Subject: Folding six-rotor cargo drone

Hello,

We supply repair crews who work where vans can't go, and we want a heavy-lift hexacopter that folds for transport. It has to carry 15 kg of parts and tools to them. We expect to take 2,000 a year and can pay about €9,000 each, batteries included.

The load travels in our standard crate, 250 mm long, 180 mm wide and 150 mm high, lashed under the craft with 25 mm webbing. Fully loaded, it should fly for 8 minutes and still land with a fifth of its charge left.

Folded, it must stand inside a circle of 1,200 mm and under a shelf at 400 mm. Opened, it may measure up to 2.6 m over everything that turns, because that is the clear ground we can count on. Two people lift it from the van, so please keep it below 25 kg without the crate. They open and close it in gloves and without tools, and nothing should need a push of more than 50 N.

The pilots need a camera view from the horizon to straight down. Landings are rough: count on three times the loaded weight on the landing gear. It will fly in drizzle, dust and frost down to -10 °C.

Two points on safety. A battery that drops out must not bring the craft down. And both the person beside it and the pilot must be able to cut all the motors, even if the flight electronics have hung up.

How and where you have it made is up to you.

Kind regards,
Head of field equipment

# The design

**What six rotors must lift**

I plan for 20.5 kg with batteries. A frame in aluminium may bring this to an estimated 23 kg, so with the 15 kg load I size the flight for 38 kg. Each rotor then holds 38 × 9.81 / 6 = 62 N in hover. I want more than twice that for climbing and gusts: at 1.5 times the hover speed a rotor gives 62 × 1.5² = 139 N. At 100 rpm a volt the motors reach that speed only on nearly full packs. Twice the hover thrust needs 40 V plus losses; whether drained packs give it has to be worked out, and the winding changed if not. The arms are rated for 170 N each.

**Propeller size against flight time**

Opposite motors stand 1,660 mm apart, so neighbours are 830 mm apart. Propellers of 690 mm leave 140 mm between discs and measure 2,350 mm over the tips. For 62 N such a disc needs about 510 W in theory, 3.1 kW for six. With real blades and motors I plan on 5 kW. Two 43.2 V, 12.5 Ah packs hold 1,080 Wh, and four fifths of that last 10 minutes. Propellers of 508 mm would make a smaller craft, but power rises as the diameter falls: 6.8 kW and 7.6 minutes, which is too short.

**Where the arm folds**

A hinge at the hub's edge, 186 mm out, looks simplest. The swinging part is then 644 mm long. Turned 115 degrees, it would carry its pod out to a circle of about 1,330 mm, and turned much further it would run into the next arm's hinge. I put the hinge 430 mm out, with 400 mm from there to the rotor. The six arms then lie round the hub one behind the other. The ring measures about 1,075 mm, or 1,090 mm if a loose latch lever points straight out.

The blades fold too. They reach 305 mm from their pivots, so they lie back along the outer arm and end 95 mm short of the hinge.

**Arms and hub**

Carbon laminate and tube would be lighter. The price decides for 7075 aluminium, and the mass limit allows it. Each arm is 30 × 27 mm tube. At the outer root clamp it carries 170 N × 0.655 m = 111 N m, or 122 MPa on a section modulus of 912 mm³.

Two split clamps, 93 mm apart, hold the root between two 2 mm plates that stand 44 mm apart. Each cap has its own two bolts, so the upper plate comes off for service without freeing an arm.

**A hinge that must not rattle**

Screwed collars would be cheap but slow in gloves. I use a hook with an over-centre cam lever. The hook pulls 1.5 kN at 52 mm from the hinge pin. The flanges touch on two lands about 25 mm from the pin, which therefore carry up to 1.5 × 52 / 25 = 3.1 kN. I count on 2.5 kN, as the lands may bear at their outer edges, 31 mm out. On a plain flange they would sit 17.9 mm above and below the centre and stay shut up to about 45 N m. Full thrust gives 139 × 0.4 = 56 N m, less about 5 N m for the pod's own weight, so at full power such a flange could begin to open. The lands therefore sit 27 mm out, on lugs cast onto the flange: 2.5 × 27 = 68 N m, against 51 N m at full thrust. The arm's rated thrust gives 170 × 0.4 − 5 = 63 N m, and on three arms the rotor's torque takes 5 N m off the lands' hold. That leaves nothing over, so the lands must move further out. A lug is 18 mm wide and 10 mm deep. With up to 3.1 kN on one land, 9 mm above the sleeve, its root sees about 115 MPa; A380 yields near 160 MPa.

Two set screws behind the bronze cam seat take up wear. A spring catch keeps the shut lever from opening.

On bare bronze the lever would need an estimated 95 N once the grease has gone. So the seat has a bonded PTFE film, and the lever pin turns in a PTFE-lined bush in the hook. At a friction of 0.1, cam and pin resist with 1,500 N × 0.1 × (5.5 + 2) mm = 1.1 N m, and drawing the hook tight takes up to 0.5 N m more. At the lever's tip, 40 mm out, that makes about 40 N. A seat whose film has worn comes off with one screw.

**Motors and blades**

A geared motor would be smaller but adds wear and noise. A direct outrunner with an 81 × 20 mm stator gives 0.095 N m per amp. Hover needs about 2.5 N m at 2,800 rpm against 2.8 N m rated; full thrust needs about 2.5 × 1.5² = 5.6 N m, just under its peak of 5.7 N m. The continuous margin is thin, so twelve vanes under the bell draw air past the controller and through the windings.

Two 12 × 24 × 6 mm bearings carry the shaft. A retainer clamps their inner rings and takes the thrust.

The blades are moulded in glass-filled nylon, solid from eye to tip. At full speed each pulls an estimated 1.8 kN on its 10 mm bush: 1,800 / (10 × 6.2) = 29 MPa of pressure in the eye. The neck sees 38 MPa; damp PA6-GF30 breaks near 100 MPa, and fatigue is to be tested in spin runs.

**Batteries beside the crate**

One pack under the hub would take the crate's place and leave no second source. Two packs stand in cradles left and right. Hover draws about 116 A, and one pack can give 12.5 × 15 = 187 A. Each has its own 200 A switch module, which blocks both ways, so a dead pack can't drag down the other. Each slides 125 mm to the rear and lifts out.

The stop loop runs from one switch module through the radio's contact, those of two stop receivers and a button at the rear to the other. It passes no processor.

The radio's contact is no help if the radio hangs, and once the propellers turn, the rear button lies behind them. So the pilot and the person beside the craft each carry a hand-held stop button. Its own receiver, under the dome, opens the loop without radio or flight controller. It does so only on command, as a lost link must not stop the motors in flight; both buttons are therefore tried on the ground before take-off.

**Landing gear**

The centre of gravity lies under the hub, 95 mm behind the front legs and 285 mm ahead of the rear ones. At three times the weight a front leg therefore takes 420 N. Its 16 × 13 mm tube sees about 350 MPa at the lower socket bolt, where the hole lies in the stressed side; 7075 yields near 500 MPa. On one skid the stress would double to 700 MPa and bend the leg, so it needs a thicker wall and bolts across the load. Legs are bolted, so a bent one can be changed.

**How the pieces are made**

- Hinge sleeves and pod bases, 12,000 of each a year, are die-cast in A380 with draft, then machined at seats, lands, hinge faces, air ways and threads.
- Hub plates, cradle floors and the latch hook are laser-cut; the hook's eye for the lever pin's bush is then reamed, as the bush is pressed in. Lightly loaded panels are routed from phenolic laminate.
- Blades, pod covers and the board guard are injection-moulded. The dome is vacuum-formed, as one a craft doesn't pay for a large mould.
- Root clamps, knees and blade hubs are milled; tubes are sawn and, except for the skids, drilled in jigs.

Stators, magnets, bearings, controllers, batteries, avionics and the gimbal camera are bought. The camera's own drive gives 0.05 N m; its 110 g head, even 20 mm off balance, needs 0.02 N m.

**Wiring, assembly and service**

Each arm's supply pair and signal lead run inside its tubes and through a 24 mm way in the hinge. The pair plugs into a board in the middle of the hub, the signal lead into the flight controller. Main leads leave below through an insulating guard.

The lower plate comes first, with root clamps and landing gear. Then follow the board, the finished arms, the upper plate with its avionics, and the dome. The cradles slide in from the sides and the cargo plate goes on from below; propellers and batteries come last.

**Check against the brief**

- 15 kg load: 139 N against 62 N per rotor by calculation on full packs, less as they drain; to be tested.
- 8 minutes with a fifth in reserve: 10 calculated for warm packs. In frost they give less; how much has to be worked out from the cells' data and tested.
- Below 25 kg: 20.5 kg planned, an estimated 23 kg with the aluminium frame; to be weighed.
- Folded within 1,200 mm and below 400 mm: met with every arm swung in to its stop, 1,090 mm and 346 mm.
- Opened within 2.6 m: met, 2.35 m.
- Crate and webbing: met, with 274 mm between the cradle floors, 166 mm under the plate's screw heads and slots 31 mm long. In the hardest landing legs and foam grips may give more than the 16 mm left for webbing and travel under the crate; to be drop-tested. If so, the legs must be longer; the shelf leaves 54 mm.
- No tools: met; the latch is to be tried in gloves. Push below 50 N: about 40 N by calculation, as seat and lever pin run dry on PTFE; to be measured without grease at the hook's full 1.5 kN, when new and after long use. The battery plugs' push isn't shown and has to be specified.
- Camera view: met, from 20 degrees up to straight down.
- Three times the weight on the gear: by calculation the legs hold in a level landing, 350 against 500 MPa, but not on a single skid. They must be strengthened, then the whole gear drop-tested.
- Loss of one battery: 187 A available for 116 A in hover. Full thrust takes 1.5³ = 3.4 times the power, so the flight controller must limit it on one pack; to be tested in flight.
- Motor stop without the flight electronics: met in the circuit by the two hand-held stop buttons, whose receivers open the stop loop without radio or flight controller. The person beside the craft needs one because the gap between two discs, through which the rear button would have to be reached, is only 140 mm. That the buttons work as far out as the craft flies, and never trip by themselves in flight, has to be tested.
- Drizzle, dust and frost: to be tested. Air passes through the motors, so their windings must be ordered coated and their bearings sealed; water can drain.
- €9,000: not costed; to be priced before release. Aluminium in place of carbon, the castings and the moulded blades serve it.

design.py (build123d, millimetres) builds the pieces and their assembly, and ends with product, the parts list, where each made piece names the folder of its shop programs. Its other words: bodies: what moves as one, the first standing still; joins: how the copies of a body hold; joints: a tree, each at 0 in the pose drawn; stops: copies that meet at the end of a range; cables: drawn only; order: each copy with the way it comes from, and how far; show: about six seconds of the product at work; bends: pressed aside as the other moves; carries: the load of its use; yearly: how many are made in a year; spec: the ratings, loads, sizes and flows of such a product; drives: what moves each axis; tools: tool points with their payload; balances: it walks, flies, swims or balances; tolerances: datums, sizes and fits that matter, by piece. Part 1 of 4:

FILE: design.py
"""Folding heavy-lift hexacopter, as a cargo carrier. The nose points to -y; the arms stand folded."""

import functools
from math import asin, cos, degrees, hypot, pi, radians, sin, tan

from build123d import *


# ---------------------------------------------------------------- axes and pose
ARM_ANGLES = (240, 300, 0, 60, 120, 180)  # rotors 1, 3, 5 turn counter-clockwise
HINGE_R = 430  # hub centre to the hinge's butting faces
REACH = 400  # butting faces to the rotor axis
PIVOT_Y = -25  # hinge pin beside the tube
FOLD_MAX, HOOK_MAX, LEVER_MAX, LEVER_RAISED, BLADE_MAX = 115, 110, 105, 100, 91
FOLD = (114, 81, 80, 115, 57, 76)
HOOK_OPEN = (95, 90, 110, 110, 50, 110)
LEVER_OPEN = (45, 15, 70, 70, 0, 70)
ROTOR_TURN = (-148, -95, 100, 17, -91, -104)  # blade hub against its outer arm
BLADE_TURN = ((3, -1), (4, 0), (88, -88), (-8, -28), (0, 6), (5, -7))
CAMERA_RANGE = (-20, 90)

# ---------------------------------------------------------------- threads and fits
CLEAR = {3: 3.4, 4: 4.5, 5: 5.5}
PITCH = {3: 0.5, 4: 0.7, 5: 0.8, 6: 1}
BOND = 0.1  # play of a bonded or bolted tube socket
LEAD = 0.5  # lead-in chamfers
CAST_DRAFT, CORE_DRAFT, MOULD_DRAFT = 1.5, 3.5, 3  # outsides and cores of die castings; plastic mouldings
DOWEL_D, DOWEL_HOLE, DOWEL_RUN = 4, 3.98, 4.1  # ISO 2338 m6
SPRING_PIN_D, SPRING_PIN_L, SPRING_PIN_PASS = 4, 22, 4.1  # ISO 8752: places and clocks a bonded tube while the adhesive cures

# ---------------------------------------------------------------- hub
SIDES = 12
HUB_APOTHEM, HUB_CORNER = 186, 8
PLATE_T, PLATE_GAP, PLATE_EDGE = 2, 44, 0.3
DECK = PLATE_GAP / 2 + PLATE_T  # outer faces of the plates, from the arm plane
NOSE_W, NOSE_Y, NOSE_CORNER, NOSE_BLEND = 136, -312, 18, 10
NOSE_POSTS = [(x, y) for x in (-51, 51) for y in (-192, -291)]
BAYS = (30, 90, 150, 210, 270, 330)  # directions between the arms
REAR_BAY, NOSE_BAY, SIDE_BAYS = 90, 270, (30, 150, 210, 330)
POST_R, POST_D, POST_THREAD = 140, 8, 9
FLOOR_HOLE_D, HATCH_D = 76, 104  # hatch
CLAMP_RADII, CLAMP_W, CLAMP_T, CLAMP_SPLIT, CLAMP_BOLT_Y = (75, 168), 52, 14, 1, 20.5
CLAMP_WASHER = (9, 4.3, 0.8)  # ISO 7089
CLAMP_SEAT_D, CLAMP_SEAT_Z, DECK_SCREW_Y, DECK_THREAD = 7.6, 14.5, 10.5, 7.2  # the cap's counterbores and its threads for the upper plate
ROOT_DOWEL_L, ROOT_DOWEL_TOP = 10, -13.7  # in the inner clamp, where the tube's bending has run out
PANEL_R, PANEL_W, PANEL_T, PANEL_PLAY, PANEL_ARCH = 178, 94.4, 2, 0.2, 30.6
TAB_W, TAB_Y, TAB_RELIEF, TAB_LEAD = 16, 30, 2.4, 0.8
BUTTON_HOLE, LEAD_HOLE, REAR_HOLE_X = 8.2, 16, 22
COAX_AT, CAMERA_LEAD_AT, SENSE_LEAD_AT = (22, 146), (14, -160), (104, -46)
BOARD_APOTHEM, BOARD_T, BOARD_LIFT, BOARD_POST_R, BOARD_HOLE = 58, 2.6, 6, 50, 3.2
ARM_PAD_R, AUX_PAD_R, ARM_PAD_Y, ARM_HOLE = 26, 45, 3.6, 4.5  # XT60 sockets for the arms and the regulator
ARM_PLUG, ARM_SOCKET_H = (8.2, 16, 16), 8  # XT60
FEED_PAD_X, FEED_PAD_Y, FEED_HOLE, FEED_GRID, TERMINAL = 11.5, 7.5, 1.5, (2.54, 2.54, 5, 5), (13, 13, 10)  # press-fit terminals under the board
LUG_T, LUG_D, LUG_L = 2, 8, 24  # ring lugs for 6 AWG
GUARD_WALL, GUARD_H, GUARD_NOTCH, GUARD_EAR, GUARD_SCREW_X = 2, 15, 9, (10, 2.5), 47
DAMPER_HOLE, DAMPER_H = 7, 12
TRAY_DAMPERS = [(x, y) for x in (-21, 21) for y in (-58, 58)]
CONTROLLER_TRAY, CONTROLLER = (60, 134), (44, 94, 26)
RADIO_AT, REGULATOR_AT, RECEIVER_AT = (0, 110), (0, -110), (-136, -24)  # the compass stands where the leads' field is least: 3 uT in hover
MODULE, MODULE_PITCH = (56, 34, 17), 40  # radio, regulator and stop receivers
STOP_RECEIVER_AT = ((-62, 102), (-98, 41))  # one for each hand-held stop button
CAMERA_Y, CAMERA_PLATE, CAMERA_DROP, CAMERA_PITCH = -243, (100, 84), 46, 26
CAMERA_RAIL, CAMERA_RAIL_X = (136, 36), 43
CAMERA_DAMPERS = [(x, CAMERA_Y + y) for x in (-38, 38) for y in (-28, 0, 28)]
ROSETTE_Y, ROSETTE_R, ROSETTE_BULGE, ROSETTE_LOBE, ROSETTE_H, ROSETTE_RIM, ROSETTE_WALL = -241, 42, 3, 4.7, 8, 1, 2  # radius to the lobes' centres
ROSETTE_HEART, ROSETTE_SPOKE = 12, (31, 8, 3)  # a spoke's reach, and its width at the centre and at the tip
ROD_AT, ROD_D, ROD_L, ROD_RISE, ROD_BEND, ROD_TURN, ROD_BOSS = (0, 27), 3, 55, 13, 4.5, 6, 3.6

# ---------------------------------------------------------------- dome
DOME_ROWS = ((185, 0), (182.5, 43), (81, 81))  # apothem and height: rim, shoulder, crown
DOME_WALL, DOME_EDGE = 2.2, 4  # the wall that forming leaves of 3 mm sheet
DOME_WASHER, WASHER_SQUEEZED = (9, 3.2, 1.5), 1.25
GASKET_T, GASKET_SQUEEZED, GASKET_W = 3, 2, 4.5
DOME_BAYS, DOME_SCREW_Z = (30, 150, 270), 15  # screw height above the upper plate
DOME_DRAFT = 3.33
BRACKET_T, BRACKET_W, BRACKET_FOOT, BRACKET_H, BRACKET_HOLES = 3, 22, 19, 22, (-13, 6)

# ---------------------------------------------------------------- arm and hinge
TUBE_D, TUBE_WALL, TUBE_ROOT_R, PEG_HOLE = 30, 1.5, 68, 4.2
TUBE_END_D, TUBE_SEAT, TUBE_RUN_OUT = 29.8, 29.85, 1  # the ends are ground, as drawn tube strays by 0.1
SLEEVE_D, SLEEVE_L, SLEEVE_BLEND, SLEEVE_PEG_X, RIDGE_HALF, RIDGE_Z = 36, 48, 2, 26, 4, 19.5
FLANGE_T, FLANGE_HALF, FLANGE_BACK, FLANGE_CORNER, CABLE_BORE = 6, 20, -18, 10, 24
FLANGE_ROOT = 6.5  # the flange's thickness at the die's parting line
SPIGOT_D, SPIGOT_H, SPIGOT_PLAY, SPIGOT_CONE = 30, 2.5, 0.4, 10
KNUCKLE_R, TONGUE_HALF, TONGUE_L, FORK_HALF, HEEL_R, HEEL_ROOT = 6.5, 9, 8.5, 10.15, 11, 1
PIN_D, PIN_L, BUSH_OD, BUSH_L, BUSH_FLANGE_D, BUSH_FLANGE_T, BUSH_BORE, BUSH_PRESS = 6, 40, 8, 8, 11.5, 1, 6.05, 0.03  # ISO 7379
RIB_L, RIB_Y, RIB_RUN_OUT, FORK_ROOT, FORK_RIB_Z = 22, 15, 4, 13, 14  # sloping ribs lead the fork, the catch and the hook's lugs into the barrel
FORK_SAW = (40, 3)  # the disc cutter that faces the fork's cheeks
STOP_L, STOP_RUN_OUT = 12.5, 3  # the flat that the heel lands on ends this far from the pin
LUG_HALF, LUG_Y, LUG_START, SLIT, SLIT_L = 6, -26.5, 9, (3.2, 2.2), 39  # the slit's width at its mouth and at its end
PINCH_X, PINCH_Y = (26, 41), -22.5
LATCH_HALF, LATCH_Y, LATCH_EYE, HOOK_T, HOOK_PLAY, HOOK_W = 8, 27, 4.5, 6, 0.4, 5
HOOK_PIN = (6, LATCH_Y)
HOOK_PIN_D, HOOK_PIN_HOLE, HOOK_EYE = 5, 4.98, 5.1  # ISO 2338 m6
LEVER_BUSH_D = 5.5  # lined with PTFE, so that the lever pin turns in the hook without grease
LAND, LAND_Z, LAND_LUG, FACE_RELIEF = (12, 3.4), 27, (18, 10, 29.1), 0.3  # the lugs under the lands: width, depth, and height from the centre
CATCH_X, CATCH_FACE, CATCH_HALF, LEDGE_X, LEDGE_Y = -11, -7, 9, -10, 22  # the cam bears at CATCH_X, on a bronze seat that stands on the ledge
SEAT_WRAP, SEAT_GAP, SEAT_SPOT = 40, 0.2, (6.2, 2)  # the seat's lip wraps the cam by more than any angle of friction
# The latch's adjuster: two set screws push the seat out from the catch, 0.5 a turn, until the lever shuts with 40 N (1.5 kN in the hook). The seat's own screw then locks them.
SEAT_SET, ADJUSTER_Z, ADJUSTER_L = 0.5, 5.5, 6
CAM_R, CAM_THROW, CAM_PAST = 5.5, 2, 10  # the cam closes 10 degrees past centre
SAFETY_T, SAFETY_BEND_R, SAFETY_ANGLE, SAFETY_TOOTH, SAFETY_SCREW = 0.8, 3.2, 30, (5.5, 1), (-3.7, 23)  # tooth: length and width of its tip
SAFETY_ROOT, SAFETY_END, SAFETY_THREAD = (-0.6, FLANGE_HALF - 0.1, 30), (-39.5, 25.4, 34), 5  # x, and y from and to
CAM_CENTRE = (CATCH_X - CAM_R, LATCH_Y)
LEVER_PIN = (CAM_CENTRE[0] - CAM_THROW * cos(radians(CAM_PAST)), LATCH_Y - CAM_THROW * sin(radians(CAM_PAST)))
ARCH_CENTRE = (-6, 23)
ARCH_R = hypot(HOOK_PIN[0] - ARCH_CENTRE[0], HOOK_PIN[1] - ARCH_CENTRE[1])
HOOK_HEEL_R, HOOK_HEEL_AT, HOOK_FILLET, LATCH_LUG_L = 2, 7, 1, 2 * HOOK_PIN[0]
LEVER_FORK_X = -32
LEVER_TAIL = ((-34, 28), (-47, 23.5), (-58, 27), (-60, 24), (-48, 18), (-40, 18), (-30, 21))
STRAP_W, STRAP_T, STRAP_WOUND = 25, 1.5, 5
LOOM_D = 13  # the grommets' bore, snug on an arm's three leads
SHORT_STRAPS, LONG_STRAPS, OUTER_STRAP, SKID_STRAP_Y = ((0, 240, 0), (5, 345, 0)), ((1, 277, 0), (4, 367, 180)), (3, 130), 205  # arm, place along it, and turn
TIE_W, SHORT_TAIL, LONG_TAIL, SKID_TAIL = 21, 65, 140, 220

# ---------------------------------------------------------------- pod
BASE_R, BASE_BOTTOM, BASE_TOP, BASE_WALL, BASE_DRAFT = 43, -12, 19, 3, 1.5
DECK_BOTTOM, DECK_TOP, CAST_STOCK, CAST_FILLET = 12, 15, 0.4, 1
NECK_R, NECK_END, NECK_FLOOR, NECK_HOLE, NECK_SLIT, NECK_SLIT_L = 18.5, -102, -45, 22, (3.2, 2.4), 30
NECK_LUG, NECK_PINCH_X, NECK_PINCH_Y = (-100, -76, 26), (-94, -82), 22
NECK_PAD, NECK_PEG_X, NECK_COLLAR = (-99, -56, 5, 19.5), (-88, -68), (20.5, 3.5)
LAMP, LAMP_X, LAMP_LEAD_X = (18, 13, 5.5), -56, -35
COVER_SCREW_R, COVER_BOSS_R, COVER_DEPTH, COVER_WALL, COVER_RIB, COVER_THREAD = 35.5, 3, 6, 1.6, (1.1, 1.6), 8
COVER_DRAIN = 2.5
COVER_ANGLES = (45, 135, 225, 315)
COVER_RIB_ANGLES = (-90, -75, -60, -30, -15, 0, 15, 30, 60, 75, 90)
COVER_VENT_STEP, COVER_VENT_R, COVER_VENT_WEB, COVER_BEAD_R = 15, (18.5, 37.5), 1.3, 30.5
BEARING_ID, BEARING_OD, BEARING_W, BEARING_Z = 12, 24, 6, (9, 33)  # 6901
LIP_D, LIP_BOTTOM, TOWER_D, TOWER_TOP, SHOULDER_D = 20, 7, 32, 42, 38
CIRCLIP_T, GROOVE_D, GROOVE_W = 1.2, 25.2, 1.3  # DIN 472 for a 24 bore
STATOR_D, STATOR_H, STATOR_Z, SLOTS, POLES, AIR_GAP, COIL_HEAD = 81, 20, 20, 36, 42, 0.4, 2.3
DECK_VENT_R, DECK_VENT_W, DECK_VENT_ARC, DECK_VENT_ANGLES = 33.5, 9, 44, (-90, 0, 90)  # the middle one also passes the phase leads and their plug
ESC_D, ESC_HOLE, ESC_H, ESC_SCREW_R, ESC_SCREW_ANGLES = 60, 32, 12, 23, (45, 225)
PHASE_PLUG, PHASE_SOCKET_X, PHASE_Z, PHASE_PITCH = (12, 20, 7), -10, -5, 6  # MR60
BELL_D, BELL_TOP, BELL_FLAT_R, BELL_EDGE_Z, BELL_UNDER = 88.6, 50, 25, 47.5, 43
FAN_VANES, FAN_VANE_T, FAN_R, FAN_H, FAN_CORNER = 12, 3, (26, 40.5), 3, 3.2
FAN_SLOT_D, FAN_SLOT_R, FAN_SLOT_H = 20, 48, 3.5  # the slots under the bell's rim
FLUX_ID, BELL_PRESS, BELL_SPIGOT_WALL, BELL_BOSS_D = 85.6, 0.08, 2, 15.6
SHAFT_HEAD_D, SHAFT_HEAD_H, SHAFT_HEAD_Z, SHAFT_PRESS, SHAFT_THREAD = 18, 3.5, BELL_TOP - 2, 0.04, 11
RETAINER_D, RETAINER_T, PILOT_PLAY, PILOT_DEPTH = 15.5, 3, 0.06, 2
SHAFT_END_Z, BEARING_PRESS = BEARING_Z[0] + 0.3, 0.01  # the shaft ends short, so that the retainer clamps the inner rings; seat K7

# ---------------------------------------------------------------- propeller, 27 x 12 inch
BLADE_PIVOT_X, ROOT_R, ROOT_FLAT, ROOT_T, ROOT_L, ROOT_HOLE, ROOT_DRAFT = 40, 12.5, 12.2, 6.2, 15, 10.2, 2  # as thick as moulds solid, and wider for it; the flat takes the gate
BLADE_BUSH_D, BLADE_BUSH_SUNK, BLADE_BUSH_PLAY, BLADE_BOLT_HOLE, BLADE_BOLT = 10, 3.4, 0.03, 6.1, (12, 9)
WASHER_D, WASHER_T, FORK_PLAY = 24, 0.8, 0.2
SPRING_POCKET_D, SPRING_POCKET_H = 16.4, 1.4
BLADE_SPRING = (16, 11.3, SPRING_POCKET_H + FORK_PLAY)  # as it sits in the hub
PROP_HUB_T, PROP_FLANGE_T, PROP_HUB_W, PROP_HUB_BULGE, PROP_BLOCK_W, PROP_POCKET = 10, 6, 24, 24, 22, (34, 14)
PROP_BLOCK_X = BLADE_PIVOT_X - ROOT_R - FORK_PLAY
PROP_SCREWS = [(x, y) for x in (-11, 11) for y in (-16, 16)]
CAP_T, CAP_H, CAP_OVAL, CAP_SCREW_X = 3, 7, (32, 16), 23
FORK_GAP = ROOT_T + 2 * WASHER_T + FORK_PLAY
BLADE_Z = BELL_TOP + PROP_HUB_T + WASHER_T + FORK_PLAY + ROOT_T / 2
CAP_Z = BELL_TOP + PROP_HUB_T + FORK_GAP
BLADE_ROWS = (  # distance from the pivot, leading edge, trailing edge, pitch angle, thickness, camber
    (8, 11.8, -11.8, 0, 6.3, 0), (16, 12, -12, 0, 6.3, 0), (27, 13, -15.5, 6, 6.3, 0.3), (42, 16, -25, 14, 5.9, 1),
    (62, 20.5, -37, 18.5, 4.8, 2.1), (88, 23, -43, 18, 4.4, 3.2), (118, 22.5, -42, 16, 4.2, 3.8), (154, 20.5, -38, 14, 3.9, 3.7),
    (190, 18, -33, 12.3, 3.5, 3.3), (225, 15, -27, 10.8, 3, 2.7), (256, 12, -21, 9.8, 2.6, 2), (282, 8.5, -15.5, 9, 2.2, 1.4), (297, 5.5, -12, 8.6, 1.9, 0.9), (305, 2, -9.5, 8.5, 1.6, 0.5),
)
BLADE_NECK = (16, 42)  # between these stations the neck's full section turns into the aerofoil

# ---------------------------------------------------------------- landing gear; places along a leg count down from its knee
KNEE_X, KNEE_DROP, LEG_Y, LEG_LEAN, LEG_SPAN = 145, 45, (-95, 285), 40, 230
LEG_D, LEG_WALL, RAIL_WALL, FITTING_W, FITTING_CORNER = 16, 1.5, 1, 22, 6  # cross tubes are as the legs, rails are thinner in the wall
KNEE_BACK, KNEE_END, KNEE_CROOK, LEG_TOP, LEG_BOLTS = -43, 50, 8, 16, (25, 41)
SOCKET_SCREWS, SOCKET_THREAD = (-36, -9), 9.5
RAIL_DROP, TEE_L, TEE_BRANCH, TEE_FLOOR, TEE_PIN_AT = 85, 28, (21, 36), 15, 26  # the side rail lies this far under the knees
SKID_D, SKID_L, GRIP_D, GRIP_L, GRIP_END = 20, 600, 36, 80, 5
FOOT_WALL, FOOT_GAP, FOOT_WEB, FOOT_HALF, FOOT_L, FOOT_EDGE = 3, 1, 4.5, 29, 56, 5  # the clamp between leg and skid
FOOT_ROWS = ((23, 17.5), (15, 33), (15, 49))  # its screws: beside the leg, and above the skid
HANGER_T, RAIL_HANGER_Y, RAIL_PLUG = 14, 70, (2.5, 8)  # the plug's head and shank
HANGER_X, CARGO_PLATE, CARGO_T = 55, (150, 220), 5

# ---------------------------------------------------------------- battery cradles; x counts out from the craft's middle
FLOOR_T, FLOOR_X, FLOOR_FRONT, FLOOR_WEB, FLOOR_CORNER, FLOOR_EYE = 3, (178, 258), -61, 6, 3, 8
TRUSS_X, TRUSS_BAY, TRUSS_BAYS = (181, 246), 56, 5  # the centre lines of the floor's crossed webs
STRUT_D, STRUT_Y, STRUT_STUD, STRUT_RELIEF, STRUT_THREAD = 8, (48, 225), 8, (3, 1.5), 9
ANGLE_T, ANGLE_BEND, ANGLE_FOOT, ANGLE_HOLE = 2.5, 2.5, 20, 14  # wall and pack stop: the foot and its holes, from the outer face
WALL_X, WALL_Y, WALL_HALF, WALL_H, WALL_CORNER, WALL_SCOOP, WALL_BOLTS = 263, 80, 149, 86, 6, (100, 30), (40, 95, 135)  # the scoop's half length and depth
WALL_WINDOW, WALL_WINDOW_PITCH, WALL_WINDOWS_AT = (50, 22), 58, (-26, 21)
STOP_X, STOP_W, STOP_TOP_R, STOP_HOLE_H, STOP_BOLT = 223, 36, 10, 67, 10
PACK, PACK_Y, PACK_STRAP_Y, PACK_SLIDE = (206, 80, 74), 43, (5, 95), 125  # 12S3P of 21700 cells; it slides back, then lifts out
PAD_T, PAD_RIM, PAD_CORNER = 4, 14, 4
POWER_MODULE_SIZE, POWER_FLANGE, POWER_PITCH, POWER_MODULE_AT = (44, 42, 34), (64, 3), (30, 54), (126, 52)  # along the wall from its middle, and up it
SUNK_HEAD_D, SUNK_BOLT_L = 6.72, 12  # ISO 10642 M3
PLUG_D, PLUG_L, PLUG_RISE = 20, 22, 9
PLUG_NOSE, PLUG_PIN_D = (16, 14), 8
BACKUP_AT, BACKUP_TURN, BACKUP, BACKUP_FLANGE, BACKUP_PITCH = (372, -98), 45, (50, 50, 26), (70, 2), (60, 36)  # the backup receiver, beside the right cradle
OUTRIGGER_NODES, OUTRIGGER_WEBS = ((350, -65), (318, -148), (455, 40), (405, 40), (270, -122)), (8, 12, 22)
WHIP_D, WHIP_Z, WHIP_BOOT = 6, 16, (62, 16, 56)  # the boot's place, diameter and length
WHIPS = (((60, -28), (24, -69), (-12, -90)), ((63, -44), (38, -83), (-23, -119)))

# ---------------------------------------------------------------- antennas
FRONT_ANTENNA, ANTENNA_NECK = (14, 160), (8, 45)
REAR_ANTENNA, ANTENNA_STEM, ANTENNA_OVER, CLIP_BORE = (12, 220), (6, 24), 10, 6.1
CLIP_ARM, CLIP_CROSSING, CLIP, CLIP_SEAT_H, CLIP_LIFT = 4, -131, (18, 20, 13), 5.5, 12  # the rear antenna's holder stands on two spacers on that arm's inner sleeve

ARM_Z = GRIP_D / 2 + LEG_SPAN * cos(radians(LEG_LEAN)) + KNEE_DROP
GEAR_MID, GEAR_HALF, HANGER_DROP = sum(LEG_Y) / 2, (LEG_Y[1] - LEG_Y[0]) / 2, KNEE_DROP - DECK
RAIL_AT, RAIL_X = RAIL_DROP / cos(radians(LEG_LEAN)), KNEE_X + RAIL_DROP * tan(radians(LEG_LEAN))
FLOOR_Z, STRUT_L = HANGER_DROP - KNEE_DROP - RAIL_DROP, RAIL_DROP - 2 * HANGER_DROP - FLOOR_T  # the floor's underside
PACK_X, PACK_Z, STOP_Y = sum(FLOOR_X) / 2, FLOOR_T + PAD_T, FLOOR_FRONT - ANGLE_BEND - ANGLE_T
SEAT_BACK = CATCH_FACE - SEAT_SET
BOARD_Z = -PLATE_GAP / 2 + BOARD_LIFT
LUG_Z = BOARD_Z - TERMINAL[2]
BRACKET_R = DOME_ROWS[0][0] - DOME_WALL / cos(radians(DOME_DRAFT)) + GASKET_SQUEEZED * tan(radians(DOME_DRAFT))
INNER_TUBE_L = HINGE_R - FLANGE_T - TUBE_ROOT_R
OUTER_TUBE_L = REACH + NECK_FLOOR - FLANGE_T
LEG_L = LEG_SPAN - SKID_D / 2 - LEG_TOP
CROSS_L, RAIL_L, UPPER_RAIL_L = 2 * (KNEE_X - TEE_FLOOR), 2 * (GEAR_HALF - TEE_FLOOR), 2 * GEAR_HALF + FITTING_W
UP = (Align.CENTER, Align.CENTER, Align.MIN)
DOWN = (Align.CENTER, Align.CENTER, Align.MAX)


def polar(r, angle, side=0):
    """The point r out along a direction, and side to the left of it."""
    c, s = cos(radians(angle)), sin(radians(angle))
    return (r * c - side * s, r * s + side * c)


def corner_r(apothem):
    return apothem / cos(pi / SIDES)


def nearest(shapes, *points):
    return [min(shapes, key=lambda s: (s.center() - Vector(p)).length) for p in points]


CLAMP_BOLTS = [polar(r, a, y) for a in ARM_ANGLES for r in CLAMP_RADII for y in (-CLAMP_BOLT_Y, CLAMP_BOLT_Y)]
DECK_SCREWS = [polar(r, a, y) for a in ARM_ANGLES for r in CLAMP_RADII for y in (-DECK_SCREW_Y, DECK_SCREW_Y)]
ROOT_DOWELS = [polar(CLAMP_RADII[0], a) for a in ARM_ANGLES]
GUARD_SCREWS = [(s * GUARD_SCREW_X, 0) for s in (-1, 1)]
FLOOR_LEADS = [COAX_AT, CAMERA_LEAD_AT, SENSE_LEAD_AT, (-SENSE_LEAD_AT[0], -SENSE_LEAD_AT[1])]
POSTS = [polar(POST_R, a) for a in BAYS] + NOSE_POSTS
BOARD_POSTS = [polar(BOARD_POST_R, a) for a in SIDE_BAYS]
OUTLETS = [(ARM_PAD_R, a) for a in ARM_ANGLES] + [(AUX_PAD_R, NOSE_BAY)]
OUTLET_PADS = [[polar(r, a, s * ARM_PAD_Y) for s in (1, -1)] for r, a in OUTLETS]  # plus, minus
FEED_PADS = [(s * FEED_PAD_X, y) for y in (-FEED_PAD_Y, FEED_PAD_Y) for s in (1, -1)]  # plus and minus of the right pack, then of the left
SOCKET_HOLES = [(s * (KNEE_X + x), y) for s in (1, -1) for x, y in (*((x, LEG_Y[0]) for x in SOCKET_SCREWS), (0, RAIL_HANGER_Y))]
ROSETTE_HOLES = [(x, ROSETTE_Y + y) for x, y in (polar(ROSETTE_R, a) for a in (60, 180, 300))]
BRACKET_SCREWS = [polar(BRACKET_R + BRACKET_HOLES[0], a, s * BRACKET_HOLES[1]) for a in DOME_BAYS for s in (-1, 1)]
MODULE_SCREWS = [(x + s * MODULE_PITCH / 2, y) for x, y in (RADIO_AT, REGULATOR_AT) for s in (-1, 1)]
STOP_RECEIVER_SCREWS = [(x + s * MODULE_PITCH / 2, y) for x, y in STOP_RECEIVER_AT for s in (-1, 1)]
CAMERA_SCREWS = [(0, s * CAMERA_PITCH / 2) for s in (-1, 1)]
HANGERS = [(x, y) for y in (LEG_Y[0], GEAR_MID) for x in (-HANGER_X, HANGER_X)]
COVER_SCREWS = [polar(COVER_SCREW_R, a) for a in COVER_ANGLES]
COVER_VENTS = [(a + b) / 2 for a, b in zip(COVER_RIB_ANGLES, COVER_RIB_ANGLES[1:]) if b - a == COVER_VENT_STEP]
ESC_SCREWS = [polar(ESC_SCREW_R, a) for a in ESC_SCREW_ANGLES]
NECK_PINCHES = [(x, s * NECK_PINCH_Y) for x in NECK_PINCH_X for s in (-1, 1)]
FOOT_THREADS = [(-x, y) for x, y in FOOT_ROWS]
TRUSS_Y = [GEAR_MID + (n - (TRUSS_BAYS - 1) / 2) * TRUSS_BAY for n in range(TRUSS_BAYS)]
FLOOR_SEATS, STRUT_SEATS = [(RAIL_X, y) for y in (TRUSS_Y[0], TRUSS_Y[-1])], [(KNEE_X, y) for y in STRUT_Y]
WALL_FOOT, STOP_FOOT = sorted(s * x for x in WALL_BOLTS for s in (-1, 1)), (-STOP_BOLT, STOP_BOLT)
WALL_HOLES, STOP_HOLES = [(WALL_X - ANGLE_HOLE, WALL_Y + y) for y in WALL_FOOT], [(STOP_X + x, STOP_Y + ANGLE_HOLE) for x in STOP_FOOT]
OUTRIGGER_FEET = WALL_HOLES[:3]
CLIP_X = sum(PINCH_X) / 2
CLIP_SCREWS = [polar(x - CLIP_X, -CLIP_CROSSING) for x in PINCH_X]
CORNERS = ((1, 1), (-1, 1), (-1, -1), (1, -1))
POWER_HOLES = [(x * POWER_PITCH[0] / 2, y * POWER_PITCH[1] / 2) for x, y in CORNERS]
BACKUP_HOLES = [(BACKUP_AT[0] + x, BACKUP_AT[1] + y) for x, y in (polar(x * BACKUP_PITCH[0] / 2, BACKUP_TURN, y * BACKUP_PITCH[1] / 2) for x, y in CORNERS)]


# ================================================================ hub
def hub_plate(holes):
    """A twelve-sided plate with its nose deck."""
    with BuildPart() as plate:
        with BuildSketch() as outline:
            RegularPolygon(corner_r(HUB_APOTHEM), SIDES, rotation=180 / SIDES)
            Rectangle(NOSE_W, -NOSE_Y, align=(Align.CENTER, Align.MAX))
            fillet([v for v in outline.vertices() if abs(hypot(v.X, v.Y) - corner_r(HUB_APOTHEM)) < 0.01], HUB_CORNER)
            fillet([v for v in outline.vertices() if abs(abs(v.X) - NOSE_W / 2) < 0.01 and v.Y > NOSE_Y + 1], NOSE_BLEND)
            fillet(outline.vertices().group_by(Axis.Y)[0], NOSE_CORNER)
            for bay in (*BAYS, *ARM_ANGLES):
                with Locations([polar(PANEL_R, bay, y) for y in (-TAB_Y, TAB_Y)]):
                    SlotCenterToCenter(TAB_W, PANEL_T + PANEL_PLAY, rotation=bay + 90, mode=Mode.SUBTRACT)
            for d, places in ((CLEAR[3], POSTS), *holes):
                with Locations(places):
                    Circle(d / 2, mode=Mode.SUBTRACT)
        extrude(amount=PLATE_T)
        chamfer([edge for face in plate.faces().filter_by(Plane.XY) for edge in face.outer_wire().edges()], PLATE_EDGE)
    return plate.part


def make_lower_plate():
    return hub_plate([(FLOOR_HOLE_D, [(0, 0)]), (CLEAR[3], BOARD_POSTS), (CLEAR[4], CLAMP_BOLTS + SOCKET_HOLES), (PEG_HOLE, ROOT_DOWELS), (3, GUARD_SCREWS),
                      (DAMPER_HOLE, CAMERA_DAMPERS), (LEAD_HOLE, FLOOR_LEADS)])


def make_upper_plate():
    return hub_plate([(HATCH_D, [(0, 0)]), (CLEAR[3], ROSETTE_HOLES + BRACKET_SCREWS + MODULE_SCREWS + STOP_RECEIVER_SCREWS), (CLEAR[4], [*DECK_SCREWS, RECEIVER_AT]), (DAMPER_HOLE, TRAY_DAMPERS), (LEAD_HOLE, [COAX_AT])])


def panel(holes=(), arch=False):
    """One of the twelve walls between the plates, with two tabs up and two down"""
    with BuildPart() as wall:
        with BuildSketch() as outline:
            Rectangle(PANEL_W, PLATE_GAP - PANEL_PLAY)
            with GridLocations(2 * TAB_Y, 0, 2, 1):
                Rectangle(TAB_W, 2 * DECK - PANEL_PLAY)
                with GridLocations(TAB_W + TAB_RELIEF, PLATE_GAP - PANEL_PLAY, 2, 2):
                    Circle(TAB_RELIEF / 2, mode=Mode.SUBTRACT)
            chamfer([v for v in outline.vertices() if abs(v.Y) > DECK - PANEL_PLAY], TAB_LEAD)
            for d, x in holes:
                with Locations((x, 0)):
                    Circle(d / 2, mode=Mode.SUBTRACT)
            if arch:
                SlotCenterPoint((0, -DECK), (0, 0), PANEL_ARCH, mode=Mode.SUBTRACT)
        extrude(amount=PANEL_T)
    return wall.part


def make_arm_panel():
    """Drops over an arm's tube; the clamp behind it shuts the arch."""
    return panel(arch=True)


def make_side_panel():
    return panel()


def make_rear_panel():
    return panel([(BUTTON_HOLE, REAR_HOLE_X), (LEAD_HOLE, -REAR_HOLE_X)])


def clamp_half():
    with BuildPart() as clamp:
        with BuildSketch(Plane.YZ) as face:
            with Locations((0, CLAMP_SPLIT / 2)):
                Rectangle(CLAMP_W, (PLATE_GAP - CLAMP_SPLIT) / 2, align=(Align.CENTER, Align.MIN))
            Circle(TUBE_D / 2, mode=Mode.SUBTRACT)
            chamfer(face.vertices().group_by(Axis.Y)[0], LEAD)
        extrude(amount=CLAMP_T / 2, both=True)
    return clamp.part


def make_root_clamp():
    """Lower half of a split clamp, screwed to the lower plate before the arms go in."""
    half = clamp_half()
    with BuildPart() as clamp:
        add(half)
        with GridLocations(0, 2 * CLAMP_BOLT_Y, 1, 2):
            Hole(4 / 2)
        Hole(DOWEL_HOLE / 2)
    return clamp.part


def make_clamp_cap():
    """Upper half: its own two bolts grip the tube, so the upper plate comes off without freeing an arm"""
    half = clamp_half()
    with BuildPart() as cap:
        add(half)
        with Locations(Plane.XY.offset(PLATE_GAP / 2)):
            with GridLocations(0, 2 * CLAMP_BOLT_Y, 1, 2):
                CounterBoreHole(CLEAR[4] / 2, CLAMP_SEAT_D / 2, PLATE_GAP / 2 - CLAMP_SEAT_Z)
            with GridLocations(0, 2 * DECK_SCREW_Y, 1, 2):
                Hole(4 / 2, DECK_THREAD)
    return cap.part


def make_spacer_post():
    with BuildPart() as post:
        Cylinder(POST_D / 2, PLATE_GAP)
        chamfer(post.edges().filter_by(GeomType.CIRCLE), LEAD)
        with Locations(Plane.XY.offset(PLATE_GAP / 2), Plane.YX.offset(PLATE_GAP / 2)):
            Hole(3 / 2, POST_THREAD)
    return post.part


def make_distribution_board():
    """Bare board"""
    with BuildPart() as board:
        with BuildSketch():
            RegularPolygon(corner_r(BOARD_APOTHEM), SIDES, rotation=180 / SIDES)
            for d, places in ((BOARD_HOLE, BOARD_POSTS), *((ARM_HOLE, pair) for pair in OUTLET_PADS)):
                with Locations(places):
                    Circle(d / 2, mode=Mode.SUBTRACT)
            with Locations(FEED_PADS):
                with GridLocations(*FEED_GRID):
                    Circle(FEED_HOLE / 2, mode=Mode.SUBTRACT)
        extrude(amount=BOARD_T)
    return board.part


def guard_body():
    """The guard's outside as a solid, its rim in z = 0."""
    with BuildPart() as body:
        with BuildSketch():
            Circle(FLOOR_HOLE_D / 2 + GUARD_WALL)
        extrude(amount=GUARD_H, taper=MOULD_DRAFT)
        fillet(body.edges().sort_by(Axis.Z)[-1], 1.5 * GUARD_WALL)
        with BuildSketch():
            SlotCenterToCenter(2 * GUARD_SCREW_X, GUARD_EAR[0])
        extrude(amount=GUARD_EAR[1], taper=MOULD_DRAFT)
        mirror(about=Plane.XY, mode=Mode.REPLACE)
    return body.part


def make_board_guard():
    """An insulating cup that shuts the opening under the board and holds the battery leads against the plate"""
    body, r, lean = guard_body(), FLOOR_HOLE_D / 2, tan(radians(MOULD_DRAFT))
    floor, lead = GUARD_WALL - GUARD_H, LUG_Z - LUG_D / 2 + DECK
    with BuildPart() as guard:
        add(body)
        with BuildSketch(Plane.XZ) as room:
            Polygon((0, 0), (0, floor), (r + floor * lean, floor), (r, 0), align=None)
            fillet(nearest(room.vertices(), (r, floor)), GUARD_WALL / 2)
        revolve(axis=Axis.Z, mode=Mode.SUBTRACT)
        with BuildSketch(Plane.XZ) as notches:
            with GridLocations(2 * FEED_PAD_X, 0, 2, 1):
                Trapezoid(GUARD_NOTCH - 2 * lead * lean, GUARD_NOTCH / 2 - lead, 90 - MOULD_DRAFT, rotation=180, align=(Align.CENTER, Align.MIN))
            fillet(notches.vertices().group_by(Axis.Y)[0], GUARD_NOTCH / 2 - 0.5)
        extrude(amount=2 * r, both=True, mode=Mode.SUBTRACT)
        with Locations(GUARD_SCREWS):
            Hole(CLEAR[3] / 2)
        Hole(COVER_DRAIN / 2)
    return guard.part


def make_controller_tray():
    """Carries the flight controller on four dampers"""
    with BuildPart() as tray:
        with BuildSketch():
            RectangleRounded(*CONTROLLER_TRAY, 8)
            with Locations(TRAY_DAMPERS):
                Circle(DAMPER_HOLE / 2, mode=Mode.SUBTRACT)
            with GridLocations(0, 2 * MODULE_PITCH, 1, 2):
                Circle(CLEAR[3] / 2, mode=Mode.SUBTRACT)
            SlotOverall(56, 24, rotation=90, mode=Mode.SUBTRACT)
        extrude(amount=PLATE_T)
    return tray.part


def make_camera_plate():
    """Two round-ended rails on the dampers, and a bridge for the camera."""
    with BuildPart() as plate:
        with BuildSketch() as outline:
            Rectangle(*CAMERA_PLATE)
            with GridLocations(2 * CAMERA_RAIL_X, 0, 2, 1):
                SlotOverall(*CAMERA_RAIL, rotation=90)
            fillet([v for v in outline.vertices() if abs(abs(v.Y) - CAMERA_PLATE[1] / 2) < 0.01 and abs(v.X) < CAMERA_RAIL_X], 6)
            with Locations([(x, y - CAMERA_Y) for x, y in CAMERA_DAMPERS]):
                Circle(DAMPER_HOLE / 2, mode=Mode.SUBTRACT)
            with Locations(CAMERA_SCREWS):
                Circle(CLEAR[3] / 2, mode=Mode.SUBTRACT)
        extrude(amount=PLATE_T)
    return plate.part


def rosette_outline(inset=0.0):
    """A hexagon whose sides bulge."""
    with BuildSketch() as outline:
        with BuildLine():
            for angle in range(0, 360, 60):
                ThreePointArc(polar(ROSETTE_R - inset, angle), polar(ROSETTE_R * cos(pi / 6) + ROSETTE_BULGE - inset, angle + 30), polar(ROSETTE_R - inset, angle + 60))
        make_face()
    return outline.sketch


def rosette_body():
    """The rosette's outside as a solid: a lobe at each corner, and a face sunk behind the rim."""
    outline, face = rosette_outline(), rosette_outline(ROSETTE_WALL + 0.4)
    with BuildPart() as body:
        with BuildSketch():
            add(outline)
        extrude(amount=ROSETTE_H, taper=MOULD_DRAFT)
        with BuildSketch(Plane.XY.offset(ROSETTE_H - ROSETTE_RIM)):
            add(face)
        extrude(amount=ROSETTE_RIM, mode=Mode.SUBTRACT)
        with PolarLocations(ROSETTE_R, 6):
            Cone(ROSETTE_LOBE, ROSETTE_LOBE - ROSETTE_H * tan(radians(MOULD_DRAFT)), ROSETTE_H, align=UP)
    return body.part


def make_nose_rosette():
    """The rimmed accessory seat on the nose deck, with its star-shaped opening; hollow underneath."""
    body, inside, under = rosette_body(), rosette_outline(ROSETTE_WALL), ROSETTE_H - ROSETTE_RIM - ROSETTE_WALL
    reach, root, tip = ROSETTE_SPOKE
    with BuildPart() as room:
        with BuildSketch():
            add(inside)
        extrude(amount=under, taper=MOULD_DRAFT)
        for places, r in ((PolarLocations(ROSETTE_R, 6), ROSETTE_LOBE - 0.6), (Locations(ROD_AT), ROD_BOSS - 0.3)):
            with places:
                Cone(r, r + 0.3, under, align=UP, mode=Mode.SUBTRACT)
        fillet(room.faces().sort_by(Axis.Z)[-1].edges(), ROSETTE_WALL / 2)
        with PolarLocations(ROSETTE_R, 6):
            Cone(CLEAR[4] / 2, CLEAR[4] / 2 - 0.2, under, align=UP)
    with BuildPart() as seat:
        add(body)
        add(room.part, mode=Mode.SUBTRACT)
        with BuildSketch() as star:
            Circle(ROSETTE_HEART)
            with PolarLocations(0, 6):
                Polygon((0, -root / 2), (reach, -tip / 2), (reach, tip / 2), (0, root / 2), align=None)
            fillet(star.vertices(), 1.2)
        extrude(amount=ROSETTE_H, mode=Mode.SUBTRACT)
        with Locations([(x, y - ROSETTE_Y) for x, y in ROSETTE_HOLES]):
            Hole(CLEAR[3] / 2)
        with Locations(ROD_AT):
            Hole(ROD_D / 2 + BOND)
    return seat.part


def make_rosette_rod():
    """A wire keeper across the rosette: an accessory's lead is tucked under it."""
    with BuildPart() as rod:
        with BuildLine(Plane.XZ):
            FilletPolyline((0, 0), (0, ROD_RISE), (ROD_L, ROD_RISE), radius=ROD_BEND)
        with BuildSketch():
            Circle(ROD_D / 2)
        sweep()
    return rod.part


def dome_body(inset=0.0, below=0.0):
    """The dome's solid shape, inset from its outside, and run on below its rim."""
    (rim, _), (shoulder, skirt), (crown, height) = DOME_ROWS
    with BuildSketch() as section:
        Polygon((0, -20), (rim + 20 * (rim - shoulder) / skirt, -20), (shoulder, skirt), (crown, height), (0, height), align=None)
        if inset:
            offset(amount=-inset, kind=Kind.INTERSECTION)
    foot, knee, top = sorted(((v.X, v.Y) for v in section.vertices() if v.X > crown / 2), key=lambda p: p[1])
    foot = (knee[0] + (knee[1] + below) * (rim - shoulder) / skirt, -below)
    with BuildPart() as body:
        for apothem, z in (foot, knee, top):
            with BuildSketch(Plane.XY.offset(z)):
                RegularPolygon(corner_r(apothem), SIDES, rotation=180 / SIDES)
        loft(ruled=True)
        fillet([e for e in body.edges() if e.center().Z > 1], DOME_EDGE - inset)
    return body.part


def dome_screw(bay):
    """The plane in which a dome screw's head bears on the skirt, seen from the rim's centre."""
    lean = Rot(0, 0, bay) * Pos(BRACKET_R, 0, -GASKET_SQUEEZED) * Rot(0, -DOME_DRAFT, 0)
    return lean * Pos(DOME_WALL, 0, DOME_SCREW_Z) * Rot(0, 90, 0)


def make_dome():
    outside, room = dome_body(), dome_body(DOME_WALL, 1)
    with BuildPart() as dome:
        add(outside)
        add(room, mode=Mode.SUBTRACT)
        with Locations([dome_screw(bay) for bay in DOME_BAYS]):
            Hole(CLEAR[4] / 2, 2 * DOME_WALL)
    return dome.part


def make_dome_gasket():
    """Closed-cell foam, drawn uncompressed"""
    with BuildPart() as gasket:
        with BuildSketch() as ring:
            RegularPolygon(corner_r(HUB_APOTHEM), SIDES, rotation=180 / SIDES)
            RegularPolygon(corner_r(HUB_APOTHEM - GASKET_W), SIDES, rotation=180 / SIDES, mode=Mode.SUBTRACT)
            fillet(ring.vertices(), HUB_CORNER)
        extrude(amount=GASKET_T)
    return gasket.part


def make_dome_bracket():
    """An angle whose upright leans in with the dome's skirt"""
    with BuildPart() as bracket:
        with BuildSketch(Plane.XZ) as side:
            tip = Vector(polar(BRACKET_H, 90 + DOME_DRAFT))
            inward = Vector(polar(BRACKET_T, 180 + DOME_DRAFT))
            crook = (-BRACKET_T * tan(radians(45 + DOME_DRAFT / 2)), BRACKET_T)
            Polygon((-BRACKET_FOOT, 0), (0, 0), tip, tip + inward, crook, (-BRACKET_FOOT, BRACKET_T), align=None)
            fillet(nearest(side.vertices(), (0, 0)), 2 * BRACKET_T)
            fillet(nearest(side.vertices(), crook), BRACKET_T)
        extrude(amount=BRACKET_W / 2, both=True)
        with Locations([(BRACKET_HOLES[0], s * BRACKET_HOLES[1]) for s in (-1, 1)]):
            Hole(3 / 2)
        with Locations(Rot(0, -DOME_DRAFT, 0) * Pos(0, 0, DOME_SCREW_Z) * Rot(0, 90, 0)):
            Hole(3 / 2, 2 * BRACKET_T)
    return bracket.part


def tube(d, wall, length, through=(), top=(), bottom=(), pins=(), ground=()):
    """A tube along x from 0: bolt holes through both walls, peg holes in one, spring pin holes (x, angle from the top) and ground lengths."""
    with BuildPart() as pipe:
        with BuildSketch(Plane.YZ):
            Circle(d / 2)
            Circle(d / 2 - wall, mode=Mode.SUBTRACT)
        extrude(amount=length)
        for start, end in ground:
            with BuildSketch(Plane.YZ.offset(start)):
                Circle(d)
                Circle(TUBE_END_D / 2, mode=Mode.SUBTRACT)
            extrude(amount=end - start, mode=Mode.SUBTRACT)
        for places, align, reach in ((through, Align.CENTER, 2 * d), (top, Align.MIN, d), (bottom, Align.MAX, d)):
            for x in places:
                with Locations((x, 0)):
                    Cylinder(PEG_HOLE / 2, reach, align=(Align.CENTER, Align.CENTER, align), mode=Mode.SUBTRACT)
        for x, angle in pins:
            with Locations(Pos(x, 0) * Rot(angle, 0, 0)):
                Cylinder(SPRING_PIN_PASS / 2, 2 * d, mode=Mode.SUBTRACT)
    return pipe.part


IN_SLEEVE, IN_NECK, IN_TEE = SLEEVE_L - FLANGE_T + TUBE_RUN_OUT, NECK_FLOOR - NECK_END + TUBE_RUN_OUT, TEE_PIN_AT - TEE_FLOOR
TUBES = {
    "inner": dict(d=TUBE_D, wall=TUBE_WALL, length=INNER_TUBE_L, top=[HINGE_R - SLEEVE_PEG_X - TUBE_ROOT_R], bottom=[CLAMP_RADII[0] - TUBE_ROOT_R], ground=[(INNER_TUBE_L - IN_SLEEVE, INNER_TUBE_L)]),
    "outer": dict(d=TUBE_D, wall=TUBE_WALL, length=OUTER_TUBE_L, top=[SLEEVE_PEG_X - FLANGE_T] + [REACH + x - FLANGE_T for x in NECK_PEG_X], ground=[(0, IN_SLEEVE), (OUTER_TUBE_L - IN_NECK, OUTER_TUBE_L)]),
    "leg": dict(d=LEG_D, wall=LEG_WALL, length=LEG_L, through=[s - LEG_TOP for s in (*LEG_BOLTS, RAIL_AT)]),
    "skid": dict(d=SKID_D, wall=RAIL_WALL, length=SKID_L),
    "cross": dict(d=LEG_D, wall=LEG_WALL, length=CROSS_L, pins=[(CROSS_L / 2 + s * x, 90) for s in (-1, 1) for x in (HANGER_X, KNEE_X - TEE_PIN_AT)]),
    "rail": dict(d=LEG_D, wall=RAIL_WALL, length=RAIL_L, pins=[(x, -LEG_LEAN) for x in (IN_TEE, RAIL_L - IN_TEE)] + [(RAIL_L / 2 + y - GEAR_MID, 90) for _, y in FLOOR_SEATS]),
    "upper": dict(d=LEG_D, wall=RAIL_WALL, length=UPPER_RAIL_L, through=[UPPER_RAIL_L / 2],
                  pins=[(UPPER_RAIL_L / 2 + y - GEAR_MID, angle) for places, angle in ((LEG_Y, 0), ((RAIL_HANGER_Y, *STRUT_Y), 90)) for y in places]),
}


def make_inner_tube():
    return tube(**TUBES["inner"])


def make_outer_tube():
    return tube(**TUBES["outer"])


def make_leg():
    return tube(**TUBES["leg"])


def make_skid():
    return tube(**TUBES["skid"])


def make_cross_tube():
    return tube(**TUBES["cross"])


def make_side_rail():
    return tube(**TUBES["rail"])


def make_upper_rail():
    return tube(**TUBES["upper"])


# ================================================================ hinge: the butting faces lie in x = 0, the pin at -y, the latch at +y
# The sleeves are die castings, parted at z = 0, with a slide at each end. way is -1 for the inner sleeve and +1 for the outer.
def drafted(plan, half):
    """A plan drawn up and down from the parting plane, with draft."""
    with BuildPart() as prism:
        with BuildSketch():
            add(plan)
        extrude(amount=half, taper=CAST_DRAFT)
        mirror(about=Plane.XY)
    return prism.part


def core_pins(at, d, half):
    """The two tapered pins that core a hole from above and below."""
    r = d / 2 - CAST_STOCK
    with BuildPart() as pins:
        with Locations(at):
            Cone(r - half * tan(radians(CORE_DRAFT)), r, half, align=UP)
        mirror(about=Plane.XY)
    return pins.part


def core_blade(start, end, near, far, half):
    """A slide's tapered blade from x = start to end, between y = near and far."""
    with BuildPart() as blade:
        with BuildSketch(Plane((start, (near + far) / 2, 0), x_dir=(0, 1, 0), z_dir=(end - start, 0, 0))):
            RectangleRounded(abs(far - near), 2 * half, CAST_FILLET + 0.5)
        extrude(amount=abs(end - start), taper=CAST_DRAFT)
    return blade.part


def sleeve_blank(way):
    """Barrel, peg ridge, pinch lug, and the flange with its lugs for the lands."""
    lean = LUG_HALF * tan(radians(CORE_DRAFT))
    with BuildSketch() as plan:
        with Locations((way * (FLANGE_ROOT - 1) / 2, (FLANGE_HALF + FLANGE_BACK) / 2)):
            Rectangle(FLANGE_ROOT + 1, FLANGE_HALF - FLANGE_BACK)
    flange = drafted(plan.sketch, FLANGE_HALF)
    wide, deep, high = LAND_LUG
    with BuildSketch() as lug_plan:
        with Locations((way * (deep - 1.3) / 2, 0)):
            Rectangle(deep + 1.3, wide)
    land_lugs = drafted(lug_plan.sketch, high)
    with BuildPart() as blank:
        add(flange)
        fillet(nearest(blank.edges(), *[(way * FLANGE_T / 2, FLANGE_HALF, s * FLANGE_HALF) for s in (-1, 1)]), FLANGE_CORNER)
        add(land_lugs)
        with BuildSketch(Plane.YZ.offset(way * FLANGE_T / 2)) as section:
            Circle(SLEEVE_D / 2)
            Polygon(polar(SLEEVE_D / 2, 55), (RIDGE_HALF, RIDGE_Z), (-RIDGE_HALF, RIDGE_Z), polar(SLEEVE_D / 2, 125), align=None)
            Polygon((0, -LUG_HALF), (0, LUG_HALF), (LUG_Y + lean, LUG_HALF), (LUG_Y, 0), (LUG_Y + lean, -LUG_HALF), align=None)
            fillet([v for v in section.vertices() if abs(abs(v.Y) - LUG_HALF) < 0.01 and abs(v.X) < SLEEVE_D / 2], SLEEVE_BLEND)
        extrude(amount=way * (SLEEVE_L - FLANGE_T / 2))
    return blank.part

def seat_core(way):
    """What the slide at the tube's end leaves hollow: the seat with its stock, and the slit."""
    r, floor, (mouth, tip) = TUBE_SEAT / 2 - CAST_STOCK, FLANGE_T + CAST_STOCK, SLIT
    with BuildPart() as core:
        with BuildSketch():
            Polygon(*[(way * x, y) for x, y in ((floor, 0), (SLEEVE_L, 0), (SLEEVE_L, r), (floor, r - 0.8))][::way], align=None)
        revolve(axis=Axis.X)
        with BuildSketch(Plane.XZ):
            Polygon(*[(way * x, z / 2) for x, z in ((SLEEVE_L - SLIT_L, -tip), (SLEEVE_L, -mouth), (SLEEVE_L, mouth), (SLEEVE_L - SLIT_L, tip))][::way], align=None)
        extrude(amount=2 - LUG_Y)
    return core.part


def face_core(way, length=2 * KNUCKLE_R):
    """The slide that forms the butting face: its two lands, the spigot or its recess, the cable way, and the fork's gap or the hook's slot."""
    face, outer = Plane((way * FACE_RELIEF, 0, 0), x_dir=(0, 1, 0), z_dir=(-way, 0, 0)), way > 0
    slot = (FACE_RELIEF, RIB_L - RIB_RUN_OUT, FLANGE_HALF + CAST_STOCK, LATCH_Y + LATCH_HALF, (HOOK_T + HOOK_PLAY) / 2 - CAST_STOCK)
    gap = (KNUCKLE_R, -LUG_START, FLANGE_BACK + 0.3, PIVOT_Y - HEEL_R, FORK_HALF - CAST_STOCK)
    blade, r, cone = core_blade(*(slot if outer else gap)), CABLE_BORE / 2, tan(radians(SPIGOT_CONE))
    mouth, rim = (-SPIGOT_H, SPIGOT_D / 2) if outer else (SPIGOT_H + LEAD, (SPIGOT_D + SPIGOT_PLAY) / 2)
    with BuildPart() as core:
        add(blade)
        extrude(core.faces().sort_by(Axis.X)[0 if outer else -1], length)
        with BuildSketch(face):
            with Locations((FLANGE_BACK, 0)):
                Rectangle(LATCH_Y + HEEL_R - FLANGE_BACK, 2 * LAND_LUG[2] + 4, align=(Align.MIN, Align.CENTER))
        extrude(amount=length)
        with BuildSketch(face):
            with GridLocations(0, 2 * LAND_Z, 1, 2):
                RectangleRounded(*LAND, CAST_FILLET)
        extrude(amount=FACE_RELIEF + CAST_STOCK, taper=SPIGOT_CONE, mode=Mode.SUBTRACT)
        with BuildSketch():
            Polygon((way * FACE_RELIEF, 0), (way * FACE_RELIEF, rim + way * FACE_RELIEF * cone), (way * mouth, rim + way * mouth * cone), (way * mouth, 0), align=None)
        revolve(axis=Axis.X, mode=Mode.SUBTRACT if outer else Mode.ADD)
        with BuildSketch():
            floor = FLANGE_T + CAST_STOCK
            Polygon(*[(way * x, y) for x, y in ((mouth, 0), (floor, 0), (floor, r - 0.5), (mouth + LEAD, r), (mouth, r + LEAD))][::way], align=None)
        revolve(axis=Axis.X)
    return core.part


def sleeve_casting(way, lugs, pins):
    blank, cores = sleeve_blank(way), [face_core(way), seat_core(way), *pins]
    with BuildPart() as casting:
        add([blank, *lugs])
        for core in cores:
            add(core, mode=Mode.SUBTRACT)
    return casting.part


def inner_casting():
    root, back = CABLE_BORE / 3, Vector(0, PIVOT_Y) + Vector(polar(KNUCKLE_R, 190))
    with BuildSketch() as fork:
        with Locations((0, PIVOT_Y)):
            Circle(KNUCKLE_R)
        Polygon((0, PIVOT_Y), (0, -root), (-TONGUE_L, -root), (-TONGUE_L, FLANGE_BACK), back, align=None)
    with BuildSketch() as rib:
        Polygon((0, PIVOT_Y), (0, -root), (-RIB_L, -root), (-FORK_ROOT, FLANGE_BACK), back, align=None)
    with BuildSketch() as catch:  # the hook rests on its round back
        with Locations(ARCH_CENTRE):
            Circle(ARCH_R - HOOK_W / 2)
        with Locations((CATCH_FACE - CAST_STOCK, LEDGE_Y + CAST_STOCK)):
            Rectangle(2 * ARCH_R, 2 * ARCH_R, align=(Align.MIN, Align.CENTER), mode=Mode.INTERSECT)
        with Locations((LEDGE_X, root)):
            Rectangle(-LEDGE_X, LEDGE_Y + CAST_STOCK - root, align=Align.MIN)
        Polygon((LEDGE_X, root), (LEDGE_X, LEDGE_Y - LEAD), (-RIB_L, RIB_Y), align=None)
    return sleeve_casting(-1, [drafted(fork.sketch, FLANGE_HALF), drafted(rib.sketch, FORK_RIB_Z), drafted(catch.sketch, CATCH_HALF)], [core_pins((0, PIVOT_Y), PIN_D, FLANGE_HALF)])


def outer_casting():
    root, pin, heel_angle, pad = CABLE_BORE / 3, Vector(0, PIVOT_Y), FOLD_MAX - 180, TONGUE_HALF + CAST_STOCK
    heel = pin + Vector(polar(HEEL_R, heel_angle))
    with BuildSketch() as knuckle:
        with Locations(pin):
            Circle(KNUCKLE_R)
    with BuildSketch() as tongue:
        add(knuckle.sketch)
        Polygon(pin, heel, (TONGUE_L, heel.Y), (TONGUE_L, -root), (0, -root), align=None)
        fillet(nearest(tongue.vertices(), pin + Vector(polar(KNUCKLE_R, heel_angle))), HEEL_ROOT)
    with BuildSketch() as lugs:
        with Locations(HOOK_PIN):
            Circle(LATCH_LUG_L / 2)
            Rectangle(LATCH_LUG_L, LATCH_Y - root, align=(Align.CENTER, Align.MAX))
        Polygon((LATCH_LUG_L, root), (RIB_L, RIB_Y), (LATCH_LUG_L, LATCH_Y), align=None)
    with BuildPart() as spigot:  # the face's slide gives it its cone and its cable way
        with BuildSketch(Plane.YZ):
            Circle(SPIGOT_D / 2)
        extrude(amount=-SPIGOT_H)
    return sleeve_casting(1, [drafted(tongue.sketch, TONGUE_HALF - LEAD), drafted(knuckle.sketch, pad), drafted(lugs.sketch, LATCH_HALF), spigot.part],
                          [core_pins(pin, BUSH_OD, pad), core_pins(HOOK_PIN, HOOK_PIN_D, LATCH_HALF)])


def sleeve_cuts(way):
    """The bored tube seat and the screw holes."""
    with BuildPart() as cuts:
        with BuildSketch():
            r = TUBE_SEAT / 2
            Polygon(*[(way * x, y) for x, y in ((FLANGE_T, 0), (SLEEVE_L, 0), (SLEEVE_L, r + LEAD), (SLEEVE_L - LEAD, r), (FLANGE_T, r))][::way], align=None)
        revolve(axis=Axis.X)
        with Locations([(way * x, PINCH_Y) for x in PINCH_X]):
            Cylinder(3 / 2, 2 * LUG_HALF, align=DOWN)
            Cylinder(CLEAR[3] / 2, 2 * LUG_HALF, align=UP)
        with Locations((way * SLEEVE_PEG_X, 0)):
            Cylinder(4 / 2, SLEEVE_D, align=UP)
        with Locations([(-way * CAST_STOCK, 0, s * LAND_Z) for s in (-1, 1)]):
            Box(2 * CAST_STOCK, *LAND)
    return cuts.part


def make_inner_sleeve():
    """Fixed half of the hinge: a fork for the pin, a recess for the spigot and the latch's catch."""
    casting, cuts = inner_casting(), sleeve_cuts(-1)
    with BuildPart() as sleeve:
        add(casting)
        add(cuts, mode=Mode.SUBTRACT)
        with Locations((0, PIVOT_Y)):
            Box(2 * LUG_START, 2 * KNUCKLE_R, 2 * FORK_HALF, mode=Mode.SUBTRACT)
            Hole(PIN_D / 2)
        with Locations([(-LUG_START, PIVOT_Y + KNUCKLE_R - FORK_SAW[0] / 2, s * (FORK_HALF - FORK_SAW[1] / 2)) for s in (-1, 1)]):  # the cheeks run out through the ribs
            Cylinder(FORK_SAW[0] / 2, FORK_SAW[1], mode=Mode.SUBTRACT)
        with BuildSketch():  # the heel's landing
            with Locations((-(LUG_START + STOP_L) / 2, PIVOT_Y - STOP_RUN_OUT)):
                SlotCenterToCenter(STOP_L - LUG_START, 2 * STOP_RUN_OUT)
        extrude(amount=LUG_HALF, both=True, mode=Mode.SUBTRACT)
        with Locations((CATCH_FACE, LEDGE_Y)):  # the catch's face and ledge
            Box(ARCH_R, ARCH_R, 2 * CATCH_HALF, align=(Align.MAX, Align.MIN, Align.CENTER), mode=Mode.SUBTRACT)
        with Locations([Plane.YZ.shift_origin((0, LATCH_Y, z)) for z in (-ADJUSTER_Z, 0, ADJUSTER_Z)]):
            Hole(3 / 2, -CATCH_FACE)
        with Locations((*SAFETY_SCREW, -CATCH_HALF)):
            Cylinder(3 / 2, SAFETY_THREAD, align=UP, mode=Mode.SUBTRACT)
    return sleeve.part


def make_outer_sleeve():
    """Swinging half of the hinge: a bushed tongue with the heel that ends the fold, the spigot and the hook's lugs."""
    casting, cuts = outer_casting(), sleeve_cuts(1)
    with BuildPart() as sleeve:
        add(casting)
        add(cuts, mode=Mode.SUBTRACT)
        with Locations((0, PIVOT_Y)):
            with Locations([(0, 0, s * (TONGUE_HALF + CAST_STOCK)) for s in (-1, 1)]):
                Cylinder(KNUCKLE_R, 2 * CAST_STOCK, mode=Mode.SUBTRACT)
            Hole(BUSH_OD / 2)
        with Locations((0, FLANGE_HALF)):
            Box(2 * RIB_L, 20, HOOK_T + HOOK_PLAY, align=(Align.CENTER, Align.MIN, Align.CENTER), mode=Mode.SUBTRACT)
        with Locations(HOOK_PIN):
            Hole(HOOK_PIN_HOLE / 2)
    return sleeve.part
